We sell recreational skates to adults who skate on paths and streets, and we want to add an inline skate without a brake. This request covers the right skate.

1. Volume: 50,000 right skates a year.
2. It fits a foot 250 mm long and a rider of up to 100 kg. The padding comes out for drying.
3. It carries 1,000 N without yielding, even when a bad landing puts all of it on one wheel with the skate leaned 30 degrees.
4. It takes the replacement wheels that our shops stock: 70 mm across, 24 mm wide, on two 608 bearings (8 x 22 x 7 mm). Wheels of 72 mm across must also run freely. Owners change wheels with 4 mm hexagon keys.
5. It is no longer than 370 mm overall and weighs no more than 1.8 kg.
6. All wheels touch a flat floor within 0.5 mm. For easier turning, the owner can set the wheels between the end ones 1.5 to 3 mm lower.
7. It keeps the ankle from rolling sideways, with firm support to at least 130 mm above the sole of the foot. The shin can lean forward by at least 15 degrees, but not back past upright.
8. The ankle closure works by hand. It adjusts by at least 40 mm for different legs, draws tight by a further 15 mm or more as it is shut, and holds a pull of 200 N. It lets go at no more than 20 N from a thumb, and doesn't flap open when slack.
9. It is used outdoors, in wet and grit, from -10 to 50 °C.

# The design

**Wheels, and the frame between them**

The wheel size is given, so the first choice is how many. Five wheels within 370 mm leave a pitch of at most (370 - 70) / 4 = 75 mm. That is 3 mm between two 72 mm wheels, with no room between them for a web to tie the frame's walls together. Three wheels raise the share of each from 250 to 333 N. I take four.

At the length limit the pitch could be about 98 mm, but the front axle would then stand 25 mm ahead of the deck under the boot. At 85 mm it stands 6 mm ahead, and 72 mm wheels still leave 13 mm between them. A 3 mm cross web fits there with nearly 5 mm on each side.

The frame is a channel, 38 mm wide outside and 29 mm inside, with flanges about 73 mm wide at the toe and 61 mm at the heel. An extruded aluminium channel would have to be drawn at the full toe width and milled away elsewhere, and its webs would be extra pieces. I mould it in 30% glass-filled nylon instead: walls, three webs, deck and flanges in one shot. A core forms the wheel bays, and two side slides form the axle holes. This asks for draft in the bays and moderate walls, 4.5 mm thick at the axles.

The owner must be able to lower the middle wheels. Two 8 mm holes only 2 mm apart would run into each other, and a slot would rely on friction. So each wall has an oval hole at each axle, and an aluminium plug sits in it with its bore 1.1 mm off centre. Turned half round, it moves the axle by 2.2 mm. In the middle that is downward; at the ends it is lengthwise. The oval keeps the plug from turning under load. There are eight to a skate, 400,000 a year, which suits die casting. A black coat covers them.

Each plug has a flange inside the wall and an 11.8 mm nose that touches only the bearing's inner ring. The axle is headed from 23MnB4 steel, with an M6 screw in its end. At 3 Nm the screw clamps with 3 / (0.2 x 0.006) = 2,500 N. A 10 mm spacer between the inner rings takes this, against 9.9 mm between the hub's shoulders, so the balls aren't squeezed. The plug is about 0.3 mm shorter than the wall is thick, so the head also clamps the wall.

Now the bad landing. At 30 degrees, 1,000 N gives 866 N up and 500 N across the wheel. The side force at 35 mm radius puts 17.5 Nm on the axle. With the walls' middles 33.5 mm apart, the worse wall reacts with 522 + 433 = 955 N, 8.25 mm from the bearing's middle: 7.9 Nm. On the tapped section (33 mm³) that is about 240 MPa. The clamp adds 2,500 N / 21.4 mm² = 117 MPa, so the total is near 360 MPa, and class 8.8 steel yields at 640. The same load puts about 1.5 kN on one 608, which is a little over its usual static rating of 1.37 kN. The dent this leaves in the races has to be worked out, and then tested.

Hubs are moulded in the same glass-filled nylon, with polyurethane tyres injected round them.

**A boot that bends one way**

A 15 degree lean moves the boot's top, about 90 mm above the ankle, by 24 mm. A soft boot that allows this forward allows much of it sideways too, and a tall one-piece hard boot resists both. So I split the boot. A low shell holds the foot, and a cuff turns on it about one crosswise axis, 78 mm above the underside of the sole. The cuff runs on the 10 mm shoulders of two rivets. At the back it stands on a ledge round the shell's heel, which stops it at upright. At 20 degrees its front flap comes down on the instep.

Both are injection moulded in hard TPU, 65 Shore D, with 2.7 mm walls. Polypropylene would be lighter but turns brittle near -10 °C. The shell also has to come off a foot-shaped core through a 30 mm throat, and warm TPU stretches enough for that.

Ten rivets join shell and frame, six at the toe and four at the heel. With the landing all on the heel, the frame tries to tip about the flange's edge: 500 N x 89 mm - 866 N x 30 mm = 18.5 Nm. The far rivets stand 55 mm away and share about 340 N. Even one alone would see only 60 MPa in its hollow tail (5.7 mm²). Washers spread the pull on the soft sole, and a 2 mm polypropylene board, notched round them, keeps the foot clear of them.

The liner is pressed foam faced with knitted cloth, sewn to a felt sole and a tongue, and it lifts out. A bought polyester lace through five pairs of holes closes the shell.

**A strap that holds 200 N and lets go to a thumb**

Lacing to the top is slow, and a hook-and-loop strap gives no last strong pull. A toothed strap with a lever does. The strap's pin sits 11.9 mm from the lever's pivot and swings through 169 degrees, a travel of nearly 24 mm, of which I expect about 20 mm as strap. Shut, the line of pull passes about 2 mm inside the pivot, so tension keeps the lever closed. With the strap slack, two jaws on the cuff hold the lever.

At the other end, a pawl drops behind a tooth. The tooth pushes the lip toward a pin that lies higher, so a pull draws the lip deeper. 200 N over a tooth 15 mm wide and 1.1 mm high is 12 MPa, which nylon bears. The pawl is hardened stainless sheet, because grit and wet reach it. A nylon tab is moulded round it for the thumb, and a wire spring returns it. Lever, base and receiver are stamped from 1.5 mm steel and chrome-plated. The nylon strap is moulded in its curve.

**Putting it together**

The shell goes on the frame with its board and washers, and the ten rivets are set. The buckle is built up on the loose cuff, where both sides can be reached. The cuff then goes over the shell, its pivots are riveted, and caps snap over them. Each wheel gets bearing, spacer, bearing. The plugs go into the walls, then the wheels, axles and screws, with medium-strength thread locker. Liner, footbed and lace come last.

**Against the brief**

1. Volume: every made piece uses a process that suits 50,000 skates a year.
2. Foot: met; the footbed is about 260 mm long. Liner and footbed come out.
3. Load: not met yet, as the frame is too thin for hard strides; the bad landing is still to be tested. I estimate 54 MPa in the frame, and about 70 beside the front rivet, against a strength near 100. At room temperature that serves for a rare landing, but nylon is clearly weaker at 50 °C, where it isn't shown to hold. The stress also lies above the nylon's fatigue limit. Hard strides load the front wheel again and again, and a frame that cracks throws the skater, so it must be thicker round the front rivets and in the walls above the front axle. How much has to be worked out from the stride load and from the landing at 50 °C, and proved in a fatigue test; it adds mass, for which 0.34 kg is free. The bearings are the other doubt.
4. Wheels: met. A 72 mm wheel clears the walls by 2.3 mm, and all sockets take a 4 mm key. The moulded bearing seats will scatter by more than their 0.03 mm press, so the mould must be tuned on samples. In hot, damp weather the bearings may sit loose, but captive; their play is to be measured in that state, and the seats made tighter if the wheels wobble.
5. Length: met, 325 mm, or 331 mm with the end wheels set outward and 72 mm wheels. Mass: estimated at 1.46 kg, to be weighed.
6. Level wheels: not met yet. They are level as drawn, but I expect the frame to warp by about 0.6 mm over its length, which is more than the 0.5 mm allowed. The pins that mould the axle holes must be reset in height against the warp measured on the first frames, which costs another mould trial; the scatter that remains is to be measured on riveted skates. Lowering: met, 2.2 mm.
7. Support: met in height; the cuff's lowest top edge is about 145 mm above the footbed. Its sideways stiffness isn't shown yet: how far it gives under a rolling ankle, also at 50 °C, has to be worked out and measured, and its wall thickened if that is too much. Lean: 20 degrees with the strap snug. A tight strap brings the stop a little sooner, so that is to be tried. The back stop is there.
8. Closure: 48 mm of adjustment, met. The last pull of about 20 mm, the 200 N hold and a release at about 4 N with the strap slack are estimates, to be tested. So is the jaws' hold on the slack lever.
9. Weather: the materials suit the range, except that the frame's strength and the cuff's stiffness at 50 °C are open (see 3 and 7); wet and grit are to be tested on the pawl and bearings.

I haven't yet put the thicker frame into the model that follows, and it holds up the order for the frame's mould. The axle holes stay level in the model; only the mould's pins are reset, which holds up the start of series production.

design.py (build123d, millimetres) builds the pieces and their assembly, and ends with product, the parts list, where each made piece names the folder of its shop programs. Its other words: bodies: what moves as one, the first standing still; joins: how the copies of a body hold; joints: a tree, each at 0 in the pose drawn; holds_by: the pair that keeps a setting, or hand, or load; stops: copies that meet at the end of a range; rolls: how it runs on the floor; springs: their two ends; cables: drawn only; order: each copy with the way it comes from, and how far; show: about six seconds of the product at work; stands: false if it is held, hung or bolted down; along: threaded on before the wire is fixed; slings: cloth or cord fast to two bodies; bends: pressed aside as the other moves; in_place: wound, tied or threaded where it sits; carries: the load of its use; yearly: how many are made in a year; spec: the ratings, loads, sizes and flows of such a product. Part 1 of 2:

FILE: design.py
"""Right inline skate: hard boot with a hinged cuff and buckle, riveted frame, four 70 mm wheels."""
from functools import cache
from math import acos, atan2, copysign, cos, degrees, exp, hypot, pi, radians, sin, tan

from build123d import *


# Running gear. The toe points to -y.
WHEEL_D, WHEEL_W, HUB_D = 70, 24, 40
CHANNEL, FRAME_W = 29, 38  # the walls spring to the width of each wheel and its spacers
AXLE_PITCH = 85
AXLE_Z = WHEEL_D / 2
AXLES = [AXLE_PITCH * (k - 1.5) for k in range(4)]
BEARING_BORE, BEARING_D, BEARING_W, INNER_RING_D = 8, 22, 7, 12.5  # sealed bearing 608-2RS
SLEEVE_D, SLEEVE_BORE, SLEEVE_L, SLEEVE_EDGE = 12, 8.2, WHEEL_W - 2 * BEARING_W, 0.3  # bearing spacer
HUB_WALL, HUB_SHOULDER_D, SPOKES, SEAT_PRESS = 2.4, 19.4, 6, 0.03  # the bearings push in and out by hand
HUB_BORE = SLEEVE_D + 0.5  # keeps the loose spacer where the axle finds it
KEY_RING_D, KEY_RING_W, KEY_HOLES = 54, 8, 12  # hub ring inside the tyre
AXLE_D, AXLE_L, THREAD, SCREW_L = 7.95, 36, 6, 11  # M6
TAP_DRILL, DRILL_DEPTH, TAP_DEPTH = 5, 15, 12
HEAD_D, HEAD_H = 15, 3.7
SOCKET, SOCKET_DEPTH = 4.1, 2.6  # for a 4 mm key to ISO 2936: 4.02 to 4.095 when coated
ECCENTRIC, NOSE_D, PLUG_W, SPACER_W, SPACER_T = 1.1, 11.8, 10.4, 12.5, 1.3  # frame spacer
PLUG_L, PLUG_PLAY, SPACER_BORE = (FRAME_W - CHANNEL) / 2 - 0.3, 0.07, 8.08  # a push fit when coated, shorter than the wall is thick
SPACER_TURNS = [0, 90, 90, 180]  # taken out and turned half round, the end spacers set the wheelbase and the middle ones the rocker; drawn as fixed

# Frame. It and the boot are drawn from the underside of the sole, which rises to the heel.
BOOT = Location((0, 0, 84), (3, 0, 0))
RAIL_W, WEB_T = 41, 3
DECK_T, COVE, DRAFT = 3.5, 3, 0.6
DECK_FRONT, DECK_BACK, WINDOW = -122, 146, (20, 63)
SKIRT_Z, ARCH_R, ARCH_Z = 22, 48, 32  # lower edge of the walls
WALL_FRONT, WALL_BACK = -142, 152.5
TOE_FLANGE = [(18, -119.5), (27.5, -110), (33.5, -93), (36.5, -70), (35.5, -50), (33, -33), (29, -25.5), (18, -23)]
HEEL_FLANGE = [(18, 68), (23.5, 70.5), (27.5, 79), (30, 89), (30.4, 103), (30, 117), (27, 130), (23.5, 140), (18, 146)]
RIVET_D = 3.5  # each rivet stands 1.5 shanks or more from the flange's edge
RIVET_HOLE = RIVET_D + 0.3  # the set shank doesn't swell against the hole
RIVETS = [(side * x, y) for x, y in [(25.5, -98.5), (31, -65), (26.5, -35), (24.5, 89), (24.5, 117)] for side in (-1, 1)]

# Boot. A row is a level: z, toe end, widest place, heel end, outer and inner half width,
# fullness of toe and heel (2 is an ellipse), outer and inner swell (negative: a waist).
LAST = {"swell": [(45, 45), (45, 45)], "rows": [  # middle and reach of the outer and inner swell
    (0, -123, -30, 150, 43, 42, 2.7, 2.9, -8, -8),
    (4, -125, -30, 154, 48.5, 47.5, 2.5, 2.8, -7, -7),
    (11, -126.5, -29, 157.5, 53, 51, 2.35, 2.7, -6, -5.5),
    (22, -126.5, -25, 160, 55.5, 52.5, 2.25, 2.65, -5.5, -3.5),
    (35, -120, -13, 161, 55, 52.5, 2.2, 2.6, -5, -1.5),
    (47, -101, 6, 160.5, 54, 52.5, 2.2, 2.5, -4.5, -0.5),
    (58, -68, 28, 159, 53.5, 52, 2.2, 2.35, -4, 0),
    (70, -32, 50, 156, 53.5, 52, 2.15, 2.2, -4, 0),
    (84, 2, 68, 152.5, 53, 52, 2.05, 2.05, -3.5, 0),
    (102, 28, 80, 149, 51.5, 51, 2, 1.95, -1.5, 0),
    (120, 36, 87, 150, 52.5, 52, 2, 1.95, 0, 0),
    (138, 34, 94, 156, 57, 57, 2, 2, 0, 0),
    (156, 33.5, 95, 159, 58, 58, 2, 2, 0, 0),
    (174, 31.5, 94, 161, 58.5, 58.5, 2, 2, 0, 0),
    (188, 29, 94, 163, 59.5, 59.5, 2, 2, 0, 0),
    (200, 26.5, 94, 165, 60.5, 60.5, 2, 2, 0, 0)]}
CUFF = {"swell": [(91, 20), (73, 24)], "rows": [  # the swells shield the buckle from below
    (39, 11, 62, 166, 54.5, 53.5, 2, 2.45, 0, 0),
    (52, 14, 68, 163, 55, 54.5, 2, 2.3, 0, 0),
    (65, 16.5, 73, 161, 56, 55.5, 2, 2.15, 0, 0),
    (78, 19, 78, 160, 57, 56.5, 2, 2.05, 0, 0),
    (91, 21.5, 83, 159.5, 57.5, 57, 2, 2, 0.5, 0.5),
    (104, 24, 87, 158.5, 58, 57, 2, 2, 3.5, 2.5),
    (117, 26.5, 90.5, 157.5, 58, 57.5, 2, 2, 7.5, 5.5),
    (130, 28.5, 93, 157.5, 58, 58, 2, 2, 1, 1),
    (143, 29, 94.5, 158, 58, 58, 2, 2, 0, 0),
    (156, 29, 95, 159, 58, 58, 2, 2, 0, 0),
    (169, 27.5, 94.5, 160.5, 58.5, 58.5, 2, 2, 0, 0),
    (182, 25.5, 94, 162, 59, 59, 2, 2, 0, 0)]}
TOE_SKEW = 4  # the toe points to the inner side
WALL, SOLE_T = 2.7, 3.5
BOARD_T, BOARD_HOLE = 2, 10  # washers and rivet ends lie sunk in the insole board
GATE_ROOM = (5, 0.6)  # radius and depth of a recess in the sole over the frame's gate mark
THROAT_Y, THROAT_W = -62, 30
LACE_X, LACE_YS, LACE_HOLE = 23, [-48, -30, -13, 3, 18], 5
LACE_D, LACE_R, LACE_LEAN = 3, 4.5, 30  # the lace slants through each hole in an easy half coil
COUNTER_Y, RELIEF = 105.5, 0.7  # raised heel counter and instep seam
PIVOT_Y, PIVOT_Z, LEAN = 111.5, 78, 20
SHELL_SEAT, PIVOT_FACE, CUFF_SEAT = 43.5, 47.5, 50.7  # faces along the pivot
PIVOT_HEAD = CUFF_SEAT + 0.15  # the rivet's shoulder leaves the cuff free
CAP_X, CAP_D, CAP_H, CAP_TILT = 53, 23, 3, 15
CAP_T, CAP_NECK, CAP_SKIRT, BARB = 1.3, 0.7, 1.6, 0.35  # the cap's skirt snaps into a groove of the cuff
CAP_RIM = 1.2  # a boss on each side of the cuff carries the groove all round and seats the rivet's head
FLAP_TUCK, FLAP_LAP = WALL + 2, 10  # the inner flap runs under the outer one, which passes the middle by so many degrees
STOP_Y, STOP_SLOPE = 140, 10  # the cuff's back stands on a ledge round the heel, which slopes inward and keeps it on
STOP_EDGE = [(y, PIVOT_Z + (y - STOP_Y) * tan(radians(STOP_SLOPE)) - 3) for y in (STOP_Y, 170)]
LEDGE = {**LAST, "rows": [(z, 0, 50, heel, half + 1, half, 2, 2.2, 0, 0) for z, heel, half in [(58, 158, 50.5), (70, 158.2, 53), (82, 162.3, 58)]]}
GATE_PAD = (159.3, 83)  # a flat for the cuff's gate
SHELL_RIM = [(170, 103, 0), (130, 105, 30), (88, 123, 40), (52, 123, 30), (20, 104, 0), (-140, 104, 0)]  # it stays inside the cuff
CUFF_FOOT = [(10, 128, 0), (39, 126, 24), (76, 96, 30), (PIVOT_Y - 20, PIVOT_Z - 19, 18), (PIVOT_Y + 16, PIVOT_Z - 19, 14)]
CUFF_TOP = [(170, 156, 0), (148, 157, 60), (105, 171, 90), (10, 158, 0)]
GUARD = [(-37.5, 46.5, 0), (-52.5, 48, 6), (-59, 58.5, 2), (-47, 63, 0)]  # fins in front of the lever
PADDING, ANKLE_PADDING, CLOTH, LINER_SOLE, FOOTBED_T = 7, 14, 0.8, 3, 3
LINER_Z = SOLE_T + BOARD_T
ANKLE = (146, 48)  # height and reach of the ankle padding
LINER_TOP = [(175, 170, 0), (148, 172, 60), (105, 186, 80), (55, 178, 60), (10, 186, 0), (-140, 186, 0)]
LINER_THROAT, TONGUE_Y, TONGUE_L, TONGUE_TOP = 36, THROAT_Y - 14, 143, 184
TONGUE_W, TONGUE_T, TONGUE_EDGE = 52, 8, 4.5  # it lies under the liner's sides and toe

# Buckle, drawn from its seats on the cuff: x runs to the heel, y outward.
BUCKLE_Z, SEAT_X, SEAT_Y, SEAT_TURN = 142, 53.8, 67.5, 18
LEVER_SEAT = Location((-SEAT_X, SEAT_Y, BUCKLE_Z), (0, 0, 90 + SEAT_TURN))
RECEIVER_SEAT = Location((SEAT_X, SEAT_Y, BUCKLE_Z), (180, 0, -90 + SEAT_TURN))
SHEET, BEND_R = 1.5, 1.5
BEND = SHEET + BEND_R
BASE_W, BUCKLE_W, SEAT_T = 21.8, 25.2, 4.5
BASE_RIVETS, RECEIVER_RIVETS = (-5, 12), (-6, 8)
STUD_D, STUD_HOLE, PIN_D, PIN_HOLE, PIN_BORE = 3, 3.15, 4, 4.15, 4.25  # rivets and pins, their holes in steel and in plastic
LEVER_Y, LEVER_TURN, LEVER_BACK, STRAP_PIN = 7.3, -27, 10, (10.7, 5.3)
BRIDGE, GRIP_START, GRIP_W, GRIP_KEY = (16.5, 37), 25, 18.5, (31, 7)  # the bridge runs on inside the grip, which is keyed through a hole in it
BASE_NOSE, BASE_TAIL, LEVER_OPEN = -12, 18, 169  # the open lever's pin stops on the base's ears
JAW_X, JAW_L = 27, 6  # two jaws of the cuff snap over the shut lever's shoulders
JAW = [(-4, 12.8), (7.4, 12.8), (8.7, 12.05), (9, 12.05), (9.8, 13.2), (9.8, 14.4), (-4, 15.4)]
LEVER_AT = LEVER_SEAT * Location((0, LEVER_Y, 0), (0, 0, LEVER_TURN))
PAWL_Y, PAWL_LIFT, SHOULDER_Y, TAB_X = 8.8, 16, 7.3, -7.5  # the pressed tab stops on the shoulders of the receiver's ears
STRAP_W, STRAP_T, STRAP_Y, EYE_D = 15, 1.6, 3, 7.6
TOOTH_PITCH, TOOTH_H, TEETH, CATCH_X = 3, 1.1, 18, 10.5  # drawn on the second tooth; the others take up 48
WIRE, COIL_R, COIL_PITCH, COIL_ANGLE, COIL_Z = 0.8, 2.65, 0.9, 1276, -6.3
SPRING_LEG, HOOK_LEG, HOOK_R, HOOK_L = 4.5, 4.2, 1, 2
PAWL_T, LIP, LIP_R, PAWL_KEY = 0.8, 1.8, 1.2, 3  # the steel pawl lies inside the release tab, which is keyed through a hole in it
KNUCKLE_W, CURL = -2 * (COIL_Z + WIRE), 300  # the pawl's knuckle ends beside the spring

# Semi-tubular rivets: shank, grip, head diameter, head height, shoulder diameter, shoulder length. Shanks
RIVET_WASHER, M6_WASHER = (3.7, 8, 0.5), (6.4, 12, 1.6)  # ISO 7089, M3.5 and M6
FRAME_RIVET = (RIVET_D, DECK_T + SOLE_T + RIVET_WASHER[2], 7.5, 1.3)
PIVOT_RIVET = (6, PIVOT_HEAD - SHELL_SEAT + M6_WASHER[2], 13.5, 1.1, 10, PIVOT_HEAD - PIVOT_FACE)
BUCKLE_RIVET = (STUD_D, SEAT_T + SHEET, 6.5, 1)
LEVER_RIVET = (STUD_D, BUCKLE_W - BASE_W, 6, 0.9, PIN_D, BUCKLE_W - BASE_W - SHEET)  # the shoulder leaves the base's ear free
CROSS_PIN = (PIN_D, BUCKLE_W, 6, 0.9)

UP, DOWN = ((Align.CENTER, Align.CENTER, end) for end in (Align.MIN, Align.MAX))


def rounded(corners):
    """A sketch through corners (x, y, radius)."""
    with BuildSketch() as outline:
        Polygon([c[:2] for c in corners], align=None)
        for x, y, radius in corners:
            if radius:
                fillet(outline.vertices().sort_by_distance((x, y, 0))[0], radius)
    return outline.sketch


def mirrored(corners, flip_x=1, flip_y=-1):
    return corners + [(flip_x * x, flip_y * y, radius) for x, y, radius in corners[::-1]]


def bump(at, middle, reach):
    return exp(-(((at - middle) / reach) ** 2))


def level(swells, turns, z, toe, wide, heel, outer, inner, toe_full, heel_full, outer_swell, inner_swell):
    """Points of the boot's outline at one height, at these angles from the heel toward the inner side."""
    for turn in turns:
        across, along = sin(radians(turn)), cos(radians(turn))
        end, full = (heel, heel_full) if along > 0 else (toe, toe_full)
        half, swell, place = (inner, inner_swell, swells[1]) if across > 0 else (outer, outer_swell, swells[0])
        y = wide + (end - wide) * abs(along) ** (2 / full)
        half += swell * bump(y, *place)
        skew = TOE_SKEW * (min(y, 0) / DECK_FRONT) ** 4
        yield Vector(skew + half * copysign(abs(across) ** (2 / full), across), y, z)


def inset_rows(form, inset=0, ankle=0, instep=0):
    """The rows less a wall, which may thicken round the ankle or over the instep."""
    rows = form["rows"]
    for k, (z, toe, wide, heel, outer, inner, *rest) in enumerate(rows):
        below, above = rows[max(k - 1, 0)], rows[min(k + 1, len(rows) - 1)]
        slant = [hypot(1, (b - a) / (above[0] - below[0])) for a, b in zip(below, above)]
        wall = inset + ankle * bump(z, *ANKLE)
        yield z, toe + (inset + instep) * slant[1], wide, heel - wall * slant[3], outer - wall * slant[4], inner - wall * slant[5], *rest


def last(form, inset=0, floor=None, ankle=0, instep=0):
    """The smooth body through the rows, above a floor."""
    turns = [k * 360 / 28 for k in range(28)]
    body = Solid.make_loft([Wire(Edge.make_spline(list(level(form["swell"], turns, *row)), periodic=True, parameters=list(range(29))))
                            for row in inset_rows(form, inset, ankle, instep)])
    return body.split(Plane.XY.offset(floor)) if floor else body


def cuff_line(row):
    """Points round the leg at one height, from the outer flap's end to the inner one's."""
    turns = [(150 + (30 + FLAP_LAP * (k < 0)) * bump(row[0], BUCKLE_Z, 40)) * k / 15 for k in range(-15, 16)]
    return [p + (0, FLAP_TUCK * bump(min(turn, 170), 170, 25)) for p, turn in zip(level(CUFF["swell"], turns, *row), turns)]


def cuff_wall():
    outside = Face.make_surface_from_array_of_points([cuff_line(row) for row in CUFF["rows"]], tol=0.05, smoothing=(1, 1, 1), max_deg=5)
    return Solid.thicken(outside, -WALL)


def under(line):
    """All that lies below a line in the side view."""
    return Solid.extrude((Plane.YZ.offset(-80) * rounded([(line[-1][0], -5, 0), (line[0][0], -5, 0), *line])).face(), (160, 0, 0))


def throat(width):
    """The opening down the front."""
    with BuildPart() as slot:
        with BuildSketch(Plane.XY.offset(30)):
            with Locations((0, THROAT_Y + THROAT_W / 2 + 70)):
                SlotCenterToCenter(140, width, rotation=90)
        extrude(amount=180)
    return slot.part


def pivot_plane(side, x):
    return Plane((side * x, PIVOT_Y, PIVOT_Z), x_dir=(0, 0, 1), z_dir=(side, 0, 0))


def cap_plane(side):
    return Plane(pivot_plane(side, CAP_X).origin, x_dir=(0, 0, 1), z_dir=(side * cos(radians(CAP_TILT)), sin(radians(CAP_TILT)), 0))


def seat_plane(seat, x, y):
    """Square to a buckle seat, looking outward."""
    return Plane(seat * Location((x, y, 0), (-90, 0, 0)))


@cache
def lace_holes():
    """Place and outward direction of each hole, in pairs from the toe."""
    body = last(LAST)
    return [[body.find_intersection_points(Axis((side * LACE_X, y, 200), (0, 0, -1)))[0] for side in (-1, 1)] for y in LACE_YS]


def channel():
    """The room between the frame's walls."""
    high, lean = 80, tan(radians(DRAFT))
    with BuildPart() as room:
        with BuildSketch(Plane(BOOT.inverse() * Pos(0, 0, AXLE_Z) * Plane.XZ.location)):
            Trapezoid(CHANNEL + 0.05 + 2 * high * lean, 2 * high, 90 - DRAFT)
        extrude(amount=250, both=True)
    return room.part


def cored_hole(d, depth, taper):
    """What two core pins leave that meet at z = 0."""
    with BuildPart() as pins:
        Cone(d / 2, d / 2 + depth * tan(radians(taper)), depth, align=UP)
        mirror(about=Plane.XY)
    return pins.part


def oval(width):
    """A frame spacer's outline round its off-centre hole."""
    return Pos(-ECCENTRIC, 0) * SlotOverall(width + 2 * ECCENTRIC, width, mode=Mode.PRIVATE)


def make_frame():
    side_view = Plane(BOOT.inverse() * Plane.YZ.location)
    front, back = [(BOOT * Pos(0, y, 0)).position for y in (DECK_FRONT, DECK_BACK)]
    bays = [y + AXLE_PITCH / 2 for y in AXLES[:3]]
    with BuildSketch() as wall:  # side profile
        Polygon((WALL_FRONT, SKIRT_Z), (WALL_BACK - 9, SKIRT_Z), (WALL_BACK, 42), (WALL_BACK, 66), (back.Y, back.Z), (front.Y, front.Z), (WALL_FRONT, 42), align=None)
        with Locations([(y, ARCH_Z - ARCH_R) for y in bays]):
            Circle(ARCH_R, mode=Mode.SUBTRACT)
        fillet(wall.vertices().filter_by_position(Axis.Y, 0, 70), 13)
    with BuildSketch() as panel:
        offset(wall.sketch, -4)
        with Locations([(y, AXLE_Z - 10) for y in AXLES]):
            SlotCenterToCenter(20, 23, rotation=90, mode=Mode.SUBTRACT)
        with Locations((bays[0], 0)):  # the overhanging front fork keeps its full wall
            Rectangle(AXLE_PITCH, 200, align=(Align.MAX, Align.CENTER), mode=Mode.SUBTRACT)
    with BuildPart() as frame:
        extrude(side_view * wall.sketch, FRAME_W / 2, both=True)
        fillet([e for e in frame.edges().filter_by(Plane.YZ) if e.center().Z < -1], 1.3)
        for side in (-1, 1):
            extrude(side_view.offset(side * FRAME_W / 2) * panel.sketch, 1, both=True, mode=Mode.SUBTRACT)
        with BuildSketch(Plane.XY.offset(-13)):  # stiffening rails
            Polygon((0, DECK_FRONT - 5), (17, DECK_FRONT - 5), (RAIL_W / 2, DECK_FRONT + 8), (RAIL_W / 2, DECK_BACK - 4), (17, DECK_BACK + 2), (0, DECK_BACK + 2), align=None)
            mirror(about=Plane.YZ)
        extrude(amount=2.5)
        add(channel(), mode=Mode.SUBTRACT)
        with BuildPart() as deck:
            with BuildSketch():
                with BuildLine():
                    toe, heel = Spline(TOE_FLANGE), Spline(HEEL_FLANGE)
                    Line(toe @ 1, heel @ 0)
                    Polyline(heel @ 1, (0, DECK_BACK), (0, DECK_FRONT), (16, DECK_FRONT), toe @ 0)
                make_face()
                mirror(about=Plane.YZ)
                with Locations((0, sum(WINDOW) / 2)):
                    RectangleRounded(CHANNEL - 4, WINDOW[1] - WINDOW[0], 2, mode=Mode.SUBTRACT)
            extrude(amount=-DECK_T - 1)
            with BuildSketch(Plane.XZ):
                Polygon((-50, 0), (-50, -flange_t(50)), (0, -flange_t(0)), (50, -flange_t(50)), (50, 0), align=None)
            extrude(amount=200, both=True, mode=Mode.INTERSECT)
            fillet([e for e in deck.edges() if e.center().Z < -3 and e.length > 60 and abs(e.center().X) > RAIL_W / 2], 1.3)
        fillet([e for e in frame.edges() if abs(e.center().X) < CHANNEL / 2 and e.length > 2 * AXLE_PITCH], COVE)
        for y in bays:  # cross webs
            foot = (BOOT.inverse() * Pos(0, y, ARCH_Z + 1)).position
            with BuildSketch(Plane.YZ.shift_origin(foot)):
                add(rounded(mirrored([(WEB_T / 2, 0, 1), (WEB_T / 2 + 0.5, -foot.Z - 1, 0)], -1, 1)))
            extrude(amount=CHANNEL / 2 + 1, both=True)
        with BuildSketch(side_view):
            for y, turn in zip(AXLES, SPACER_TURNS):
                add(Location((y, AXLE_Z), turn) * oval(PLUG_W + PLUG_PLAY))
            with Locations(Location((sum(WINDOW) / 2, 64), 3)):
                SlotOverall(WINDOW[1] - WINDOW[0] + 14, 11)
        extrude(amount=FRAME_W, both=True, mode=Mode.SUBTRACT)
        with Locations(RIVETS):
            Cylinder(RIVET_HOLE / 2, 2 * DECK_T + 2, mode=Mode.SUBTRACT)
    return frame.part


def flange_t(x):
    """The flanges thin toward their edges."""
    return DECK_T - (abs(x) - 27) * tan(radians(DRAFT))


def make_frame_spacer():
    """Nose on the bearing's inner ring at z = 0, plug in the wall; the axle's head clamps the wall on the flange."""
    gap = (CHANNEL - WHEEL_W) / 2
    with BuildPart() as spacer:
        with BuildSketch(Plane.XY.offset(gap)):
            with Locations((-ECCENTRIC, 0)):
                RectangleRounded(SPACER_W + 2 * ECCENTRIC, SPACER_W, 3)
        extrude(amount=-SPACER_T, taper=2)
        Cone(NOSE_D / 2 - 0.05, NOSE_D / 2, gap - SPACER_T, align=UP)
        with BuildSketch(Plane.XY.offset(gap)):
            add(oval(PLUG_W))
        extrude(amount=PLUG_L, taper=DRAFT)
        ends = spacer.edges().group_by(Axis.Z)
        chamfer(ends[0] + ends[-1], 0.3)
        with Locations((0, 0, (gap + PLUG_L) / 2)):
            add(cored_hole(SPACER_BORE, PLUG_L, DRAFT), mode=Mode.SUBTRACT)
    return spacer.part


@cache
def make_hub():
    face, tube, rim, ring, web = WHEEL_W / 2, BEARING_D / 2 + HUB_WALL, HUB_D / 2, KEY_RING_D / 2, HUB_WALL / 2
    seat, shoulder = (BEARING_D - SEAT_PRESS) / 2, SLEEVE_L / 2 - 0.05  # press seat for bearing 608
    with BuildPart() as hub:
        with BuildSketch(Plane.XZ) as section:
            Polygon((HUB_BORE / 2, 0), (ring, 0), (ring - 0.1, KEY_RING_W / 2), (ring - 2.1, KEY_RING_W / 2), (ring - 2.2, web), (rim + 0.2, web),
                    (rim, face), (rim - 1.8, face), (rim - 2, web), (tube + 0.1, web), (tube - 0.1, face), (seat + 0.4, face), (seat, face - 0.6),
                    (seat, shoulder), (HUB_SHOULDER_D / 2 + 0.1, shoulder), (HUB_SHOULDER_D / 2, web), (HUB_BORE / 2 + 0.1, web), align=None)
            fillet(section.vertices().group_by(Axis.Y)[1], 0.6)
        revolve(axis=Axis.Z)
        with BuildSketch():
            with PolarLocations((tube + rim) / 2 - 1, SPOKES):
                Rectangle(rim - tube, 1.9)
        extrude(amount=face - 2, taper=1)
        with PolarLocations((rim + ring) / 2 - 1, KEY_HOLES):
            Cylinder(1.7, KEY_RING_W, mode=Mode.SUBTRACT)
        mirror(about=Plane.XY)
    return hub.part


def make_tyre():
    crown = WHEEL_D / 2 - 13
    with BuildPart() as tyre:
        with BuildSketch(Plane.XZ):
            with Locations((crown, 0)):
                Ellipse(13, WHEEL_W / 2)
            with Locations((HUB_D / 2 - 1, 0)):
                Rectangle(WHEEL_D, 2 * WHEEL_W, align=(Align.MAX, Align.CENTER), mode=Mode.SUBTRACT)
        revolve(axis=Axis.Z)
        add(make_hub(), mode=Mode.SUBTRACT)
    return tyre.part

def make_ring(bore, outside, width, edge=0):
    with BuildPart() as ring:
        Cylinder(outside / 2, width, align=UP)
        if edge:
            chamfer(ring.edges().filter_by(GeomType.CIRCLE), edge)
        Hole(bore / 2)
    return ring.part


def make_bearing_spacer():
    return make_ring(SLEEVE_BORE, SLEEVE_D, SLEEVE_L, SLEEVE_EDGE)

def bolt_outline(d, length):
    """Half section of a domed head on a shank."""
    with BuildSketch(Plane.XZ) as outline:
        with BuildLine():
            Polyline((3.2, HEAD_H), (0, HEAD_H), (0, -length), (d / 2 - 0.4, -length), (d / 2, 0.6 - length), (d / 2, 0), (HEAD_D / 2, 0), (HEAD_D / 2, 0.7))
            RadiusArc((HEAD_D / 2, 0.7), (3.2, HEAD_H), -7.5)
        make_face()
    return outline.sketch


def make_bolt(d, length):
    with BuildPart() as bolt:
        revolve(bolt_outline(d, length), Axis.Z)
        with BuildSketch(Plane.XY.offset(HEAD_H)):
            RegularPolygon(SOCKET / 2, 6, major_radius=False)
        extrude(amount=-SOCKET_DEPTH, mode=Mode.SUBTRACT)
    return bolt.part


def make_axle():
    with BuildPart() as axle:
        add(make_bolt(AXLE_D, AXLE_L))
        with BuildSketch(Plane.XZ.shift_origin((0, 0, -AXLE_L))):
            Polygon((0, 0), (THREAD / 2, 0), (THREAD / 2, TAP_DEPTH), (TAP_DRILL / 2, TAP_DEPTH), (TAP_DRILL / 2, DRILL_DEPTH), (0, DRILL_DEPTH + 0.3 * TAP_DRILL), align=None)
        revolve(axis=Axis.Z, mode=Mode.SUBTRACT)
    return axle.part


def make_axle_screw():
    return make_bolt(THREAD, SCREW_L)


def rivet_outline(d, grip, head_d, head_h, shoulder_d=0, shoulder_l=0, tail=None):
    """Half section of a rivet, its hollow tail rolled over, or straight and of that length."""
    bore, rim, roll = 0.32 * d, min(0.85 * d, head_d / 2 - 0.05), 0.22 * d
    end = [(bore, -grip - tail), (d / 2, -grip - tail)] if tail else [(bore, -grip - roll), (rim, -grip - roll), (rim, -grip), (d / 2, -grip)]
    neck = [(d / 2, -shoulder_l), (shoulder_d / 2, -shoulder_l), (shoulder_d / 2, 0)] if shoulder_d else [(d / 2, 0)]
    with BuildSketch(Plane.XZ) as outline:
        Polygon((0, head_h), (0, -grip + 0.35 * d), (bore, -grip + 0.2 * d), *end, *neck, (head_d / 2, 0), (head_d / 2, head_h), align=None)
        fillet(outline.vertices().group_by(Axis.X)[-1].sort_by(Axis.Y)[-1], 0.3)
        if not tail:
            fillet(outline.vertices().group_by(Axis.Y)[0], 0.2 * d)
    return outline.sketch


def make_rivet(*sizes):
    with BuildPart() as rivet:
        revolve(rivet_outline(*sizes), Axis.Z)
    return rivet.part


def shell_moulding():
    with BuildPart() as shell:
        add(last(LAST))
        with BuildPart():
            with BuildSketch(Plane.YZ):  # heel counter
                Polygon((COUNTER_Y, -1), (170, -1), (170, 42), (135, 34), (COUNTER_Y + 3, 12), align=None)
            extrude(amount=60, both=True)
            with BuildSketch(Plane.YZ.offset(LACE_X + 8)):  # seam on the inner side
                Polygon((-4, 7), (-2, 8), (-24, 40), (-66, 64), (-68, 62), (-26, 38.5), align=None)
            extrude(amount=30)
            add(last(LAST, -RELIEF), mode=Mode.INTERSECT)
        with BuildPart():  # back stop of the cuff
            with BuildSketch(Plane.YZ):
                Polygon(*STOP_EDGE, (170, 59), (STOP_Y + 8, 59), align=None)
            extrude(amount=60, both=True)
            add(last(LEDGE), mode=Mode.INTERSECT)
        for side in (-1, 1):
            with Locations(pivot_plane(side, PIVOT_FACE)):
                Cylinder(8.5, 20)
                Cylinder(8.5, 10, align=UP, mode=Mode.SUBTRACT)
        with BuildPart(mode=Mode.SUBTRACT):
            add(last(LAST, WALL, SOLE_T))
            with Locations([pivot_plane(side, SHELL_SEAT) for side in (-1, 1)]):
                Cylinder(11, 10, align=UP, mode=Mode.SUBTRACT)
        add(under(SHELL_RIM), mode=Mode.INTERSECT)
        for side in (-1, 1):
            with Locations(pivot_plane(side, SHELL_SEAT)):
                Cylinder(PIVOT_RIVET[0] / 2 + 0.05, 20, mode=Mode.SUBTRACT)
                Cylinder(M6_WASHER[1] / 2 + 0.4, 8, align=DOWN, mode=Mode.SUBTRACT)
        add(throat(THROAT_W), mode=Mode.SUBTRACT)
        with Locations(RIVETS):
            Cylinder(RIVET_HOLE / 2, 2 * SOLE_T + 1, mode=Mode.SUBTRACT)
        Cylinder(*GATE_ROOM, align=UP, mode=Mode.SUBTRACT)
    return shell.part


def make_shell():
    with BuildPart() as shell:
        add(shell_moulding())
        with Locations([Plane(at, z_dir=out) for pair in lace_holes() for at, out in pair]):
            Cylinder(LACE_HOLE / 2, 12, mode=Mode.SUBTRACT)
    return shell.part


SEATS = [(LEVER_SEAT, BASE_RIVETS), (RECEIVER_SEAT, RECEIVER_RIVETS)]


def cap_skirt(play=0):
    """Outer side of the cap's skirt, with its barb."""
    r = CAP_D / 2 + play
    return [(r, play - CAP_NECK), (r + BARB, play - CAP_NECK), (r + BARB, -CAP_NECK - 0.2), (r - 0.1, -CAP_SKIRT)]


def make_cuff():
    with BuildPart() as cuff:
        with Locations((0, *GATE_PAD)):
            Box(6, 2.6, 6)
        for side in (-1, 1):
            extrude(Pos(0, 0, BUCKLE_Z + side * (BUCKLE_W / 2 + 3)) * rounded(GUARD), WALL / 2, both=True)
            with BuildSketch(Plane(LEVER_AT * Plane.YZ.offset(JAW_X).location)):
                Polygon([(y, side * z) for y, z in JAW[::side]], align=None)
            extrude(amount=JAW_L)
            with Locations(cap_plane(side)):
                Cone(CAP_D / 2 + 6, CAP_D / 2 + CAP_RIM, 6, align=DOWN)
        for seat, rivets in SEATS:
            with BuildSketch(seat_plane(seat, sum(rivets) / 2, 0)):
                RectangleRounded(rivets[1] - rivets[0] + 14, BUCKLE_W + 2, 3)
            extrude(amount=-6)
        with BuildPart(mode=Mode.SUBTRACT):
            add(last(CUFF, WALL / 2))
            with Locations([pivot_plane(side, PIVOT_FACE - 1) for side in (-1, 1)]):
                Cylinder(9, 10, align=UP, mode=Mode.SUBTRACT)
        add(cuff_wall())
        with BuildSketch(Plane.YZ):
            add(rounded([*CUFF_FOOT, (STOP_Y - 4, STOP_EDGE[0][1] - 0.7, 4), (*STOP_EDGE[1], 0), *CUFF_TOP]))
        extrude(amount=80, both=True, mode=Mode.INTERSECT)
        with BuildSketch(Plane.XZ) as groove:
            Polygon((CAP_D / 2 + 0.1, 0), *cap_skirt(0.1), (CAP_D / 2 - CAP_T - 0.6, -CAP_SKIRT), (CAP_D / 2 - CAP_T - 0.8, 0), align=None)
        groove = revolve(groove.sketch, Axis.Z, mode=Mode.PRIVATE)
        for side in (-1, 1):
            with Locations(cap_plane(side)):
                Cylinder(CAP_D / 2 + 0.1, 8, align=UP, mode=Mode.SUBTRACT)
                add(groove, mode=Mode.SUBTRACT)
            with Locations(pivot_plane(side, PIVOT_FACE)):
                Cylinder(9.5, 6, align=DOWN, mode=Mode.SUBTRACT)
            with Locations(pivot_plane(side, CUFF_SEAT)):
                Cylinder(PIVOT_RIVET[2] / 2 + 0.3, 10, align=UP, mode=Mode.SUBTRACT)
                Cylinder(PIVOT_RIVET[4] / 2 + 0.1, 10, mode=Mode.SUBTRACT)
        for seat, rivets in SEATS:
            with Locations([seat_plane(seat, x, -SEAT_T) for x in rivets]):
                Cylinder(5, SEAT_T - 0.5, align=UP)
                Cylinder(3.8, 4, align=DOWN, mode=Mode.SUBTRACT)
                Cylinder(STUD_D / 2 + 0.15, 3 * SEAT_T, mode=Mode.SUBTRACT)
    return cuff.part


def make_pivot_cap():
    edge, inside = (CAP_D / 2, 1.2), (CAP_D / 2 - CAP_T, 0.3)
    with BuildPart() as cap:
        with BuildSketch(Plane.XZ):
            with BuildLine():
                Line((0, CAP_H), (0, CAP_H - CAP_T))
                TangentArc((0, CAP_H), edge, tangent=(1, 0))
                TangentArc((0, CAP_H - CAP_T), inside, tangent=(1, 0))
                Polyline(edge, *cap_skirt(), (inside[0] + 0.1, -CAP_SKIRT), inside)
            make_face()
        revolve(axis=Axis.Z)
    return cap.part


def sock(inset, opening, margin=0):
    """The liner's upper from toe to calf, down to that inset, and open so wide at the throat."""
    with BuildPart() as upper:
        add(last(LAST, WALL - margin, LINER_Z + LINER_SOLE - margin))
        add(Pos(0, 0, margin) * under(LINER_TOP), mode=Mode.INTERSECT)
        add(last(LAST, inset, ankle=ANKLE_PADDING), mode=Mode.SUBTRACT)
        add(throat(opening), mode=Mode.SUBTRACT)
    return upper.part


def half(side, x=0):
    return Pos(side * (x + 50), 0, 100) * Box(100, 400, 300)


def make_liner_panel(side, margin=0):
    return sock(WALL + PADDING - CLOTH, LINER_THROAT + 2 * CLOTH, margin) & half(side, CLOTH)


def make_lining(side):
    """Cloth on the panel's inside, turned over its edge at the throat and into the seams at toe and heel."""
    behind = half(side, CLOTH) - last(LAST, WALL + PADDING - CLOTH, ankle=ANKLE_PADDING) - throat(LINER_THROAT + 2 * CLOTH)
    return (sock(WALL + PADDING, LINER_THROAT) & half(side)) - behind


def sole(inset, z, thickness):
    """A flat layer cut to the boot's outline."""
    return extrude(last(LAST, inset, z).faces().sort_by(Axis.Z)[0], thickness, dir=(0, 0, 1))


def make_insole_board():
    with BuildPart() as board:
        sole(WALL + 0.3, SOLE_T, BOARD_T)
        with BuildSketch():
            with Locations([(x + copysign(10, x), y) for x, y in RIVETS]):
                SlotCenterToCenter(20, BOARD_HOLE)
        extrude(amount=2 * LINER_Z, mode=Mode.SUBTRACT)
    return board.part


def make_liner_sole():
    return sole(WALL, LINER_Z, LINER_SOLE)


def make_footbed():
    return sole(WALL + PADDING + 0.3, LINER_Z + LINER_SOLE, FOOTBED_T)


def tongue_layer(outside, inside, margin=0):
    """What lies between two depths (at the edges, added in the middle) under the liner's front."""
    with BuildPart() as layer:
        with Locations((0, TONGUE_Y - margin, 20)):
            Box(TONGUE_W + 2 * margin, TONGUE_L + 2 * margin, TONGUE_TOP - 20, align=(Align.CENTER, Align.MIN, Align.MIN))
        for (depth, middle), mode in ((outside, Mode.INTERSECT), (inside, Mode.SUBTRACT)):
            add(last(LAST, WALL + PADDING + depth, ankle=ANKLE_PADDING, instep=middle), mode=mode)
    return layer.part


TONGUE_FACES = [(0, 0), (CLOTH, 0), (TONGUE_EDGE, TONGUE_T - TONGUE_EDGE), (TONGUE_EDGE + CLOTH, TONGUE_T - TONGUE_EDGE)]


def make_tongue_cover():
    return tongue_layer(*TONGUE_FACES[:2])


def make_tongue(margin=0):
    return tongue_layer(*TONGUE_FACES[1:3], margin)


def make_tongue_lining():
    return tongue_layer(*TONGUE_FACES[2:])


def folded(plate, ear, width, back=0, way=1):
    """Sheet with its outer face on y = back, and an ear bent square on each side, toward way."""
    root = [v.X for v in ear.vertices() if abs(v.Y - back - way * BEND) < 1e-3]
    start, end = sorted(root)[-2:]
    with BuildPart() as bracket:
        extrude(Plane.XY.offset(width / 2) * ear, -SHEET, dir=(0, 0, 1))
        with BuildSketch(Plane.YZ.offset(start)):
            with Locations((back + way * BEND, width / 2 - BEND)):
                Circle(BEND)
                Circle(BEND_R, mode=Mode.SUBTRACT)
                Rectangle(BEND, BEND, align=(Align.MAX if way > 0 else Align.MIN, Align.MIN), mode=Mode.INTERSECT)
        extrude(amount=end - start)
        mirror(about=Plane.XY)
        extrude(Plane.XZ.offset(-back) * plate, SHEET, dir=(0, way, 0))
    return bracket.part


def base_flat():
    """Plate and ear of the lever base."""
    front, side = BASE_NOSE, BASE_W / 2 - BEND
    with BuildSketch() as plate:
        add(rounded(mirrored([(front, side, 0), (BASE_TAIL, side, 2)])))
        with Locations([(x, 0) for x in BASE_RIVETS]):
            Circle(STUD_HOLE / 2, mode=Mode.SUBTRACT)
    with BuildSketch() as ear:
        add(rounded([(front, BEND, 0), (4.3, BEND, 0), (4.3, 13.2, 4.3), (front, 7.5, 2.5)]))
        with Locations((0, LEVER_Y)):
            Circle(PIN_HOLE / 2, mode=Mode.SUBTRACT)
    return plate.sketch, ear.sketch


def make_lever_base():
    return folded(*base_flat(), BASE_W)


def receiver_flat():
    """Plate and ear of the receiver."""
    side = BUCKLE_W / 2 - BEND
    with BuildSketch() as plate:
        add(rounded([(-12.5, -side, 2), (14, -side, 2), (14, side, 2), (-12.5, side, 2)]))
        with Locations([(x, 0) for x in RECEIVER_RIVETS]):
            Circle(STUD_HOLE / 2, mode=Mode.SUBTRACT)
    with BuildSketch() as ear:
        add(rounded([(-10.5, BEND, 0), (12, BEND, 0), (12, 5.2, 1.2), (4.6, 5.8, 1.5), (3.5, PAWL_Y + 3.9, 3.7), (-3.5, PAWL_Y + 3.9, 3.7), (-4.2, SHOULDER_Y, 0.8), (-10.5, SHOULDER_Y, 0.8)]))
        with Locations((0, PAWL_Y)):
            Circle(PIN_HOLE / 2, mode=Mode.SUBTRACT)
    return plate.sketch, ear.sketch


def make_receiver():
    return folded(*receiver_flat(), BUCKLE_W)


def lever_flat():
    """Bridge and cheek of the lever; the origin is its pivot."""
    def on_seat(x):  # the shut lever straddles its base and lies on the cuff
        p = (Rot(0, 0, -LEVER_TURN) * Pos(x, -LEVER_Y)).position
        return p.X, p.Y

    (start, end), side, root = BRIDGE, BUCKLE_W / 2 - BEND, LEVER_BACK - BEND
    with BuildSketch() as plate:
        add(rounded(mirrored([(start, side, 0), (end, side, 0)])))
        with Locations((GRIP_KEY[0], 0)):
            Circle(GRIP_KEY[1] / 2, mode=Mode.SUBTRACT)
    with BuildSketch() as cheek:
        add(rounded([(start, root, 0), (start, root - 0.6, 0.55), (start - 1.8, root - 0.6, 0.55), (start - 1.8, LEVER_BACK, 0.8), (6, 8.8, 20), (-6.8, 1.4, 4.3),
                     (-1.5, -6.6, 4.3), (*on_seat(7), 4), (*on_seat(BASE_TAIL + 2), 4), (end, root - 2.2, 1.5), (end, root, 0)]))
        Circle(STUD_HOLE / 2, mode=Mode.SUBTRACT)
        with Locations(STRAP_PIN):
            Circle(PIN_HOLE / 2, mode=Mode.SUBTRACT)
    return plate.sketch, cheek.sketch


@cache
def make_lever():
    return folded(*lever_flat(), BUCKLE_W, LEVER_BACK, -1)


GRIP_OUTSIDE = [(GRIP_START - 0.5, 11), (42, 10.4), (58.5, 4.8)]
GRIP_INSIDE = [(GRIP_START - 0.5, 7.1), (42, 6.7), (58.5, 2.2)]


def make_lever_grip():
    with BuildPart() as grip:
        with BuildSketch():
            with BuildLine():
                outside, inside = Spline(GRIP_OUTSIDE), Spline(GRIP_INSIDE)
                Line(outside @ 0, inside @ 0)
                Line(outside @ 1, inside @ 1)
            make_face()
        extrude(amount=BUCKLE_W, both=True)
        with BuildSketch(Plane.XZ):
            add(rounded(mirrored([(GRIP_START, GRIP_W / 2, 1), (58, GRIP_W / 2, 7)])))
        extrude(amount=-15, mode=Mode.INTERSECT)
        add(make_lever(), mode=Mode.SUBTRACT)
    return grip.part


def make_strap():
    def at(place, x, y):
        p = (place * Pos(x, y)).position
        return p.X, p.Y

    eye, tip = at(LEVER_AT, *STRAP_PIN), CATCH_X + 2 * TOOTH_PITCH
    round_cuff = [(-47.5, 51), (-29, 35.5), (0, 27.6), (29, 37), (45, 49.5)]
    with BuildLine() as path:
        tail = Line(at(RECEIVER_SEAT, tip, STRAP_Y), at(RECEIVER_SEAT, -10, STRAP_Y))
        pull = Line(at(LEVER_SEAT, -8, 3.7), eye)
        Spline(tail @ 1, *round_cuff[::-1], pull @ 0, tangents=(tail % 1, pull % 0))
    line = path.wire()
    with BuildPart() as strap:
        for z in (0, STRAP_W / 2):
            lean = z * tan(radians(DRAFT))
            face, back = STRAP_T / 2 - lean, STRAP_Y - STRAP_T / 2 + lean
            with BuildSketch(Plane.XY.offset(z)):
                trace(line, 2 * face)
                for k in range(1, TEETH + 1):
                    spot, way = (at_length(k * TOOTH_PITCH, position_mode=PositionMode.LENGTH) for at_length in (line.position_at, line.tangent_at))
                    with Locations(Location(spot, degrees(atan2(way.Y, way.X)))):
                        Polygon((-lean, 0), (-2.4, 0), (-2.4, face - 0.1), (-0.4, face + TOOTH_H), (-lean, face + TOOTH_H), align=None)
                with Locations(eye):
                    Circle(EYE_D / 2 - lean)
                lead_in = [(tip - 4.5, back - 0.5), (tip + 1, back - 0.5), (tip + 1, back + 0.9)]
                Polygon([at(RECEIVER_SEAT, *p) for p in lead_in], align=None, mode=Mode.SUBTRACT)
        loft(ruled=True)
        mirror(about=Plane.XY)
        with BuildSketch(Location(eye, 90 + SEAT_TURN)):  # lugs on the eye centre the strap between the lever's cheeks
            add(rounded(mirrored([(1.4, PIN_BORE / 2 + 0.1, 0), (1.1, EYE_D / 2 - 0.35, 0.3)], -1, 1)))
        extrude(amount=BUCKLE_W / 2 - SHEET - 0.2, both=True, taper=DRAFT)
        with Locations(eye):
            Cylinder(PIN_BORE / 2, STRAP_W, mode=Mode.SUBTRACT)
    return strap.part


def pawl_leaf():
    """Middle of the pawl's flat on its outer face (z inward, y to the knuckle), the flat's length, and the angle of the lip's bend."""
    pin, knee = Vector(0, PAWL_Y), Vector(CATCH_X - PAWL_T - LIP_R, STRAP_Y + STRAP_T / 2 + LIP)
    turn = acos((PIN_BORE / 2 - LIP_R) / (knee - pin).length) - atan2(pin.Y - knee.Y, knee.X)
    out = Vector(cos(turn), sin(turn))
    start, end = knee + out * (LIP_R + PAWL_T), pin + out * (PIN_BORE / 2 + PAWL_T)
    return Plane((start + end) / 2, x_dir=(0, 0, 1), z_dir=-out), (end - start).length, degrees(turn)


@cache
def make_pawl():
    """A steel leaf: its lip, as wide as the strap, stands behind a tooth, and its knuckle is curled round the pin."""
    leaf, length, turn = pawl_leaf()
    with BuildPart() as pawl:
        with BuildSketch():
            with BuildLine():
                Line([leaf.from_local_coords((0, end * length / 2, PAWL_T / 2)) for end in (-1, 1)])
                lip = Line([(CATCH_X - PAWL_T / 2, STRAP_Y + STRAP_T / 2 + y) for y in (0, LIP)])
                JernArc(lip @ 1, lip % 1, LIP_R + PAWL_T / 2, turn)
                CenterArc((0, PAWL_Y), (PIN_BORE + PAWL_T) / 2, turn, CURL)
            trace(line_width=PAWL_T)
        extrude(amount=STRAP_W / 2, both=True)
        with BuildSketch(leaf):
            Circle(PAWL_KEY / 2)
            with Locations([(side * (KNUCKLE_W + length) / 2, length) for side in (-1, 1)]):
                RectangleRounded(length, 2 * length, PAWL_T / 2)
        extrude(amount=2 * PIN_BORE, mode=Mode.SUBTRACT)
    return pawl.part


TAB = [(CATCH_X, 5.4, 0.3), (12.9, 5.9, 0.6), (7, 11.3, 8), (-3, 13.6, 12), (-13, 10.6, 0.6), (-4.8, 9.2, 2),
       (-0.7, 3.55, 3.65), (4.6, 7.8, 1.5), (7.4, 5.4, 1.5)]  # the belly is round about the pin, so the strap's teeth pass under it at any lift


def make_release_tab():
    with BuildPart() as tab:
        extrude(rounded(TAB), BUCKLE_W / 2)
        draft(tab.faces().filter_by(Axis.Z, reverse=True), Plane.XY, DRAFT)
        with Locations((TAB_X, 0, BUCKLE_W / 2 - SHEET - 0.3)):  # only the thumb's end reaches over the receiver's ears
            Box(30, 20, 5, align=Align.MIN, mode=Mode.SUBTRACT)
        mirror(about=Plane.XY)
        with BuildSketch(Plane.XY.offset(-KNUCKLE_W / 2)):  # room for the spring
            roof = PAWL_Y + COIL_R + WIRE / 2
            add(rounded([(TAB_X + 0.8, 3, 0), (3.5, 3, 0), (3.5, roof + 0.15, 3.3), (-2.5, roof + 0.15, 0), (-3.5, roof, 0), (-SPRING_LEG - 0.8, roof, 0), (TAB_X + 0.8, roof - 1.8, 0)]))
        extrude(amount=-6, taper=-DRAFT, mode=Mode.SUBTRACT)
        with Locations((0, PAWL_Y)):  # only the steel knuckle bears on the pin
            Cylinder(PIN_BORE / 2 + PAWL_T, BUCKLE_W, mode=Mode.SUBTRACT)
        add(make_pawl(), mode=Mode.SUBTRACT)
    return tab.part


def spring_path():
    """One leg under the release tab, coils round the pin, one leg hooked over the receiver's ear, clear of the strap."""
    with BuildLine() as path:
        coil = Helix(COIL_PITCH, COIL_PITCH * COIL_ANGLE / 360, COIL_R, mode=Mode.PRIVATE).moved(Location((0, PAWL_Y, COIL_Z), (180, 0, -90)))
        out, over = Vector(1, 0).rotate(Axis.Z, -COIL_ANGLE), Vector(0, 0, -1)
        Spline(coil @ 0 - (SPRING_LEG, 0), coil @ 0, tangents=((1, 0), coil % 0))
        add(coil)
        leg = Spline(coil @ 1, coil @ 1 + out * HOOK_LEG, tangents=(coil % 1, out))
        hook = TangentArc(leg @ 1, leg @ 1 + (out + over) * HOOK_R, tangent=out)
        Line(hook @ 1, hook @ 1 + over * HOOK_L)
    return path.wire()


def make_pawl_spring():
    path = spring_path()
    with BuildPart() as spring:
        with BuildSketch(Plane(path @ 0, z_dir=path % 0)):
            Circle(WIRE / 2)
        sweep(path=path)
    return spring.part

def on_axle(y, x=0, side=1, turn=0):
    """On the axle at y, x from the middle toward that side, looking outward."""
    return Pos(side * x, y, AXLE_Z) * Rot(turn, 0, 0) * Plane((0, 0, 0), x_dir=(0, 1, 0), z_dir=(side, 0, 0)).location


if __name__ == "__main__":
    hub, tyre, sleeve, spacer = make_hub(), make_tyre(), make_bearing_spacer(), make_frame_spacer()

    inner_ring, outer_ring = make_ring(BEARING_BORE, INNER_RING_D, BEARING_W), make_ring(INNER_RING_D + 0.5, BEARING_D, BEARING_W, 0.3)
    axle, screw, cap = make_axle(), make_axle_screw(), make_pivot_cap()
    frame_rivet, pivot, buckle_rivet, lever_rivet, cross_pin = (make_rivet(*r) for r in (FRAME_RIVET, PIVOT_RIVET, BUCKLE_RIVET, LEVER_RIVET, CROSS_PIN))
    washer, pivot_washer = make_ring(*RIVET_WASHER), make_ring(*M6_WASHER)
    sides, over = (-1, 1), Rot(180, 0, 0)
    assembly = Compound(children=[
        BOOT * make_frame(),  # Frame-1
        BOOT * make_shell(),  # Shell-1
        *[BOOT * Pos(x, y, -DECK_T) * over * frame_rivet for x, y in RIVETS],  # Frame rivet
        *[BOOT * Pos(x, y, SOLE_T) * washer for x, y in RIVETS],  # Rivet washer
        *[on_axle(y) * hub for y in AXLES],  # Hub
        *[on_axle(y) * tyre for y in AXLES],  # Tyre
        *[on_axle(y, SLEEVE_L / 2, side) * inner_ring for y in AXLES for side in sides],  # Bearing inner ring
        *[on_axle(y, SLEEVE_L / 2, side) * outer_ring for y in AXLES for side in sides],  # Bearing outer ring
        *[on_axle(y, -SLEEVE_L / 2) * sleeve for y in AXLES],  # Bearing spacer
        *[on_axle(y, WHEEL_W / 2, side, turn) * spacer for y, turn in zip(AXLES, SPACER_TURNS) for side in sides],  # Frame spacer
        on_axle(AXLES[0], FRAME_W / 2, -1) * axle,  # Purple axle-1
        on_axle(AXLES[1], FRAME_W / 2, -1) * axle,  # Pink axle-1
        on_axle(AXLES[2], FRAME_W / 2, -1) * axle,  # Yellow axle-1
        on_axle(AXLES[3], FRAME_W / 2, -1) * axle,  # Green axle-1
        on_axle(AXLES[0], FRAME_W / 2) * screw,  # Purple screw, thread lock-1
        on_axle(AXLES[1], FRAME_W / 2) * screw,  # Pink screw, thread lock-1
        on_axle(AXLES[2], FRAME_W / 2) * screw,  # Yellow screw, thread lock-1
        on_axle(AXLES[3], FRAME_W / 2) * screw,  # Green screw, thread lock-1
        BOOT * make_cuff(),  # Cuff-1
        *[BOOT * pivot_plane(side, PIVOT_HEAD).location * pivot for side in sides],  # Pivot rivet
        *[BOOT * pivot_plane(side, SHELL_SEAT).location * over * pivot_washer for side in sides],  # Pivot washer
        *[BOOT * cap_plane(side).location * cap for side in sides],  # Pivot cap
        BOOT * LEVER_SEAT * make_lever_base(),  # Lever base-1
        BOOT * RECEIVER_SEAT * make_receiver(),  # Receiver-1
        *[BOOT * seat_plane(seat, x, -SEAT_T).location * over * buckle_rivet for seat, rivets in SEATS for x in rivets],  # Buckle rivet
        BOOT * LEVER_AT * make_lever(),  # Lever-1
        BOOT * LEVER_AT * make_lever_grip(),  # Lever grip-1
        *[BOOT * LEVER_AT * Rot(turn, 0, 0) * Pos(0, 0, LEVER_RIVET[1] - BUCKLE_W / 2) * lever_rivet for turn in (0, 180)],  # Lever rivet
        BOOT * LEVER_AT * Pos(*STRAP_PIN, -BUCKLE_W / 2) * over * cross_pin,  # Cross pin-1
        BOOT * RECEIVER_SEAT * Pos(0, PAWL_Y, -BUCKLE_W / 2) * over * cross_pin,  # Cross pin-2
        BOOT * Pos(0, 0, BUCKLE_Z) * make_strap(),  # Strap-1
        BOOT * RECEIVER_SEAT * make_pawl(),  # Pawl-1
        BOOT * RECEIVER_SEAT * make_release_tab(),  # Release tab-1
        BOOT * RECEIVER_SEAT * make_pawl_spring(),  # Pawl spring-1
        BOOT * make_insole_board(),  # Insole board-1
        BOOT * make_liner_panel(-1),  # Outer liner panel-1
        BOOT * make_liner_panel(1),  # Inner liner panel-1
        BOOT * make_lining(-1),  # Outer lining-1
        BOOT * make_lining(1),  # Inner lining-1
        BOOT * make_liner_sole(),  # Liner sole-1
        BOOT * make_tongue(),  # Tongue-1
        BOOT * make_tongue_cover(),  # Tongue cover-1
        BOOT * make_tongue_lining(),  # Tongue lining-1
        BOOT * make_footbed(),  # Footbed-1
    ])


def point(place, x=0, y=0, z=0):
    """A point of the boot or buckle, in the skate's frame."""
    return list((BOOT * place * Pos(x, y, z)).position)


def way(place, x=0, y=0, z=0):
    return list(Vector(point(place, x, y, z)) - Vector(point(place)))


def copies(name, count, first=1):
    return [f"{name}-{k}" for k in range(first, first + count)]


def made(folder, material, finish, **more):
    return {"folder": folder, "material": material, "finish": finish, **more}


def lace_turn(at, out, rise):
    """Places and directions of the lace in a half coil through one hole, upward (1) or downward (-1)."""
    along = out.cross(Vector(1, 0)).normalized()
    inward, lead = out.cross(along) * copysign(1, at.X), along * tan(radians(LACE_LEAN))
    return [(at - out * WALL / 2 + (inward * (1 - cos(a)) + out * rise * sin(a) + lead * a) * LACE_R, inward * sin(a) + out * rise * cos(a) + lead)
            for a in (radians(turn) for turn in range(-90, 91, 45))]


def lace():
    """From a bar on the tongue at the toe, over and under the flaps in turn; the ends are knotted on top."""
    strands = []
    for start in (0, 1):
        strands.append([])
        for k, pair in enumerate(lace_holes()):
            turn = lace_turn(*pair[(k + start) % 2], (-1) ** k)
            if k:  # where the strands cross, the second lies on the first
                here, there = strands[-1][-1][0], turn[0][0]
                strands[-1].append(((here + there) / 2 + (0, 0, LACE_D * (start + 0.5)), there - here))
            strands[-1] += turn
    knot = ((strands[0][-1][0] + strands[1][-1][0]) / 2 + (0, LACE_D, LACE_D), Vector(-1, 0))
    path = [knot, *((at, -heading) for at, heading in strands[0][::-1]), *strands[1], knot]
    return [["frame", point(Pos(at)), way(Pos(), *heading.normalized())] for at, heading in path]


SOLE = Pos()
CREAM, PINK = "#e3dac8 plastic", "#f4709f plastic"
COLOURS = {"Purple": "#a562b0", "Pink": "#ec6a98", "Yellow": "#d29b14", "Green": "#0b8a4c"}
TAPPED = [{"male": False, "d": THREAD, "pitch": 1, "from": [0, 0, -AXLE_L], "to": [0, 0, TAP_DEPTH - AXLE_L]}]
ROLLED = [{"male": True, "d": THREAD, "pitch": 1, "from": [0, 0, -SCREW_L], "to": [0, 0, -1]}]
PADS = ["Outer liner panel-1", "Inner liner panel-1", "Tongue-1"]
LININGS = ["Outer lining-1", "Inner lining-1", "Tongue lining-1"]


def wheel_steps(k, colour):
    left, right = ([f"Bearing inner ring-{n}", f"Bearing outer ring-{n}"] for n in (2 * k - 1, 2 * k))
    return [
        {"group": f"wheel {k}", "steps": [
            {"put": [f"Hub-{k}"]},
            {"put": [f"Tyre-{k}"], "from": [1, 0, 0], "travel": 30},  # moulded in place
            {"put": left, "from": [-1, 0, 0], "travel": 15},
            {"put": [f"Bearing spacer-{k}"], "from": [1, 0, 0], "travel": 25},
            {"put": right, "from": [1, 0, 0], "travel": 15}]},
        {"put": [f"Frame spacer-{2 * k - 1}"], "path": [[6, 0, 0], [0, 0, -40]]},
        {"put": [f"Frame spacer-{2 * k}"], "path": [[-6, 0, 0], [0, 0, -40]]},
        {"put": [f"@wheel {k}"], "from": [0, 0, -1], "travel": 70},
        {"put": [f"{colour} axle-1"], "from": [-1, 0, 0], "travel": 45},
        {"put": [f"{colour} screw, thread lock-1"], "from": [1, 0, 0], "travel": 20}]


product = {
    "name": "Inline skate",
    "yearly": 50000,
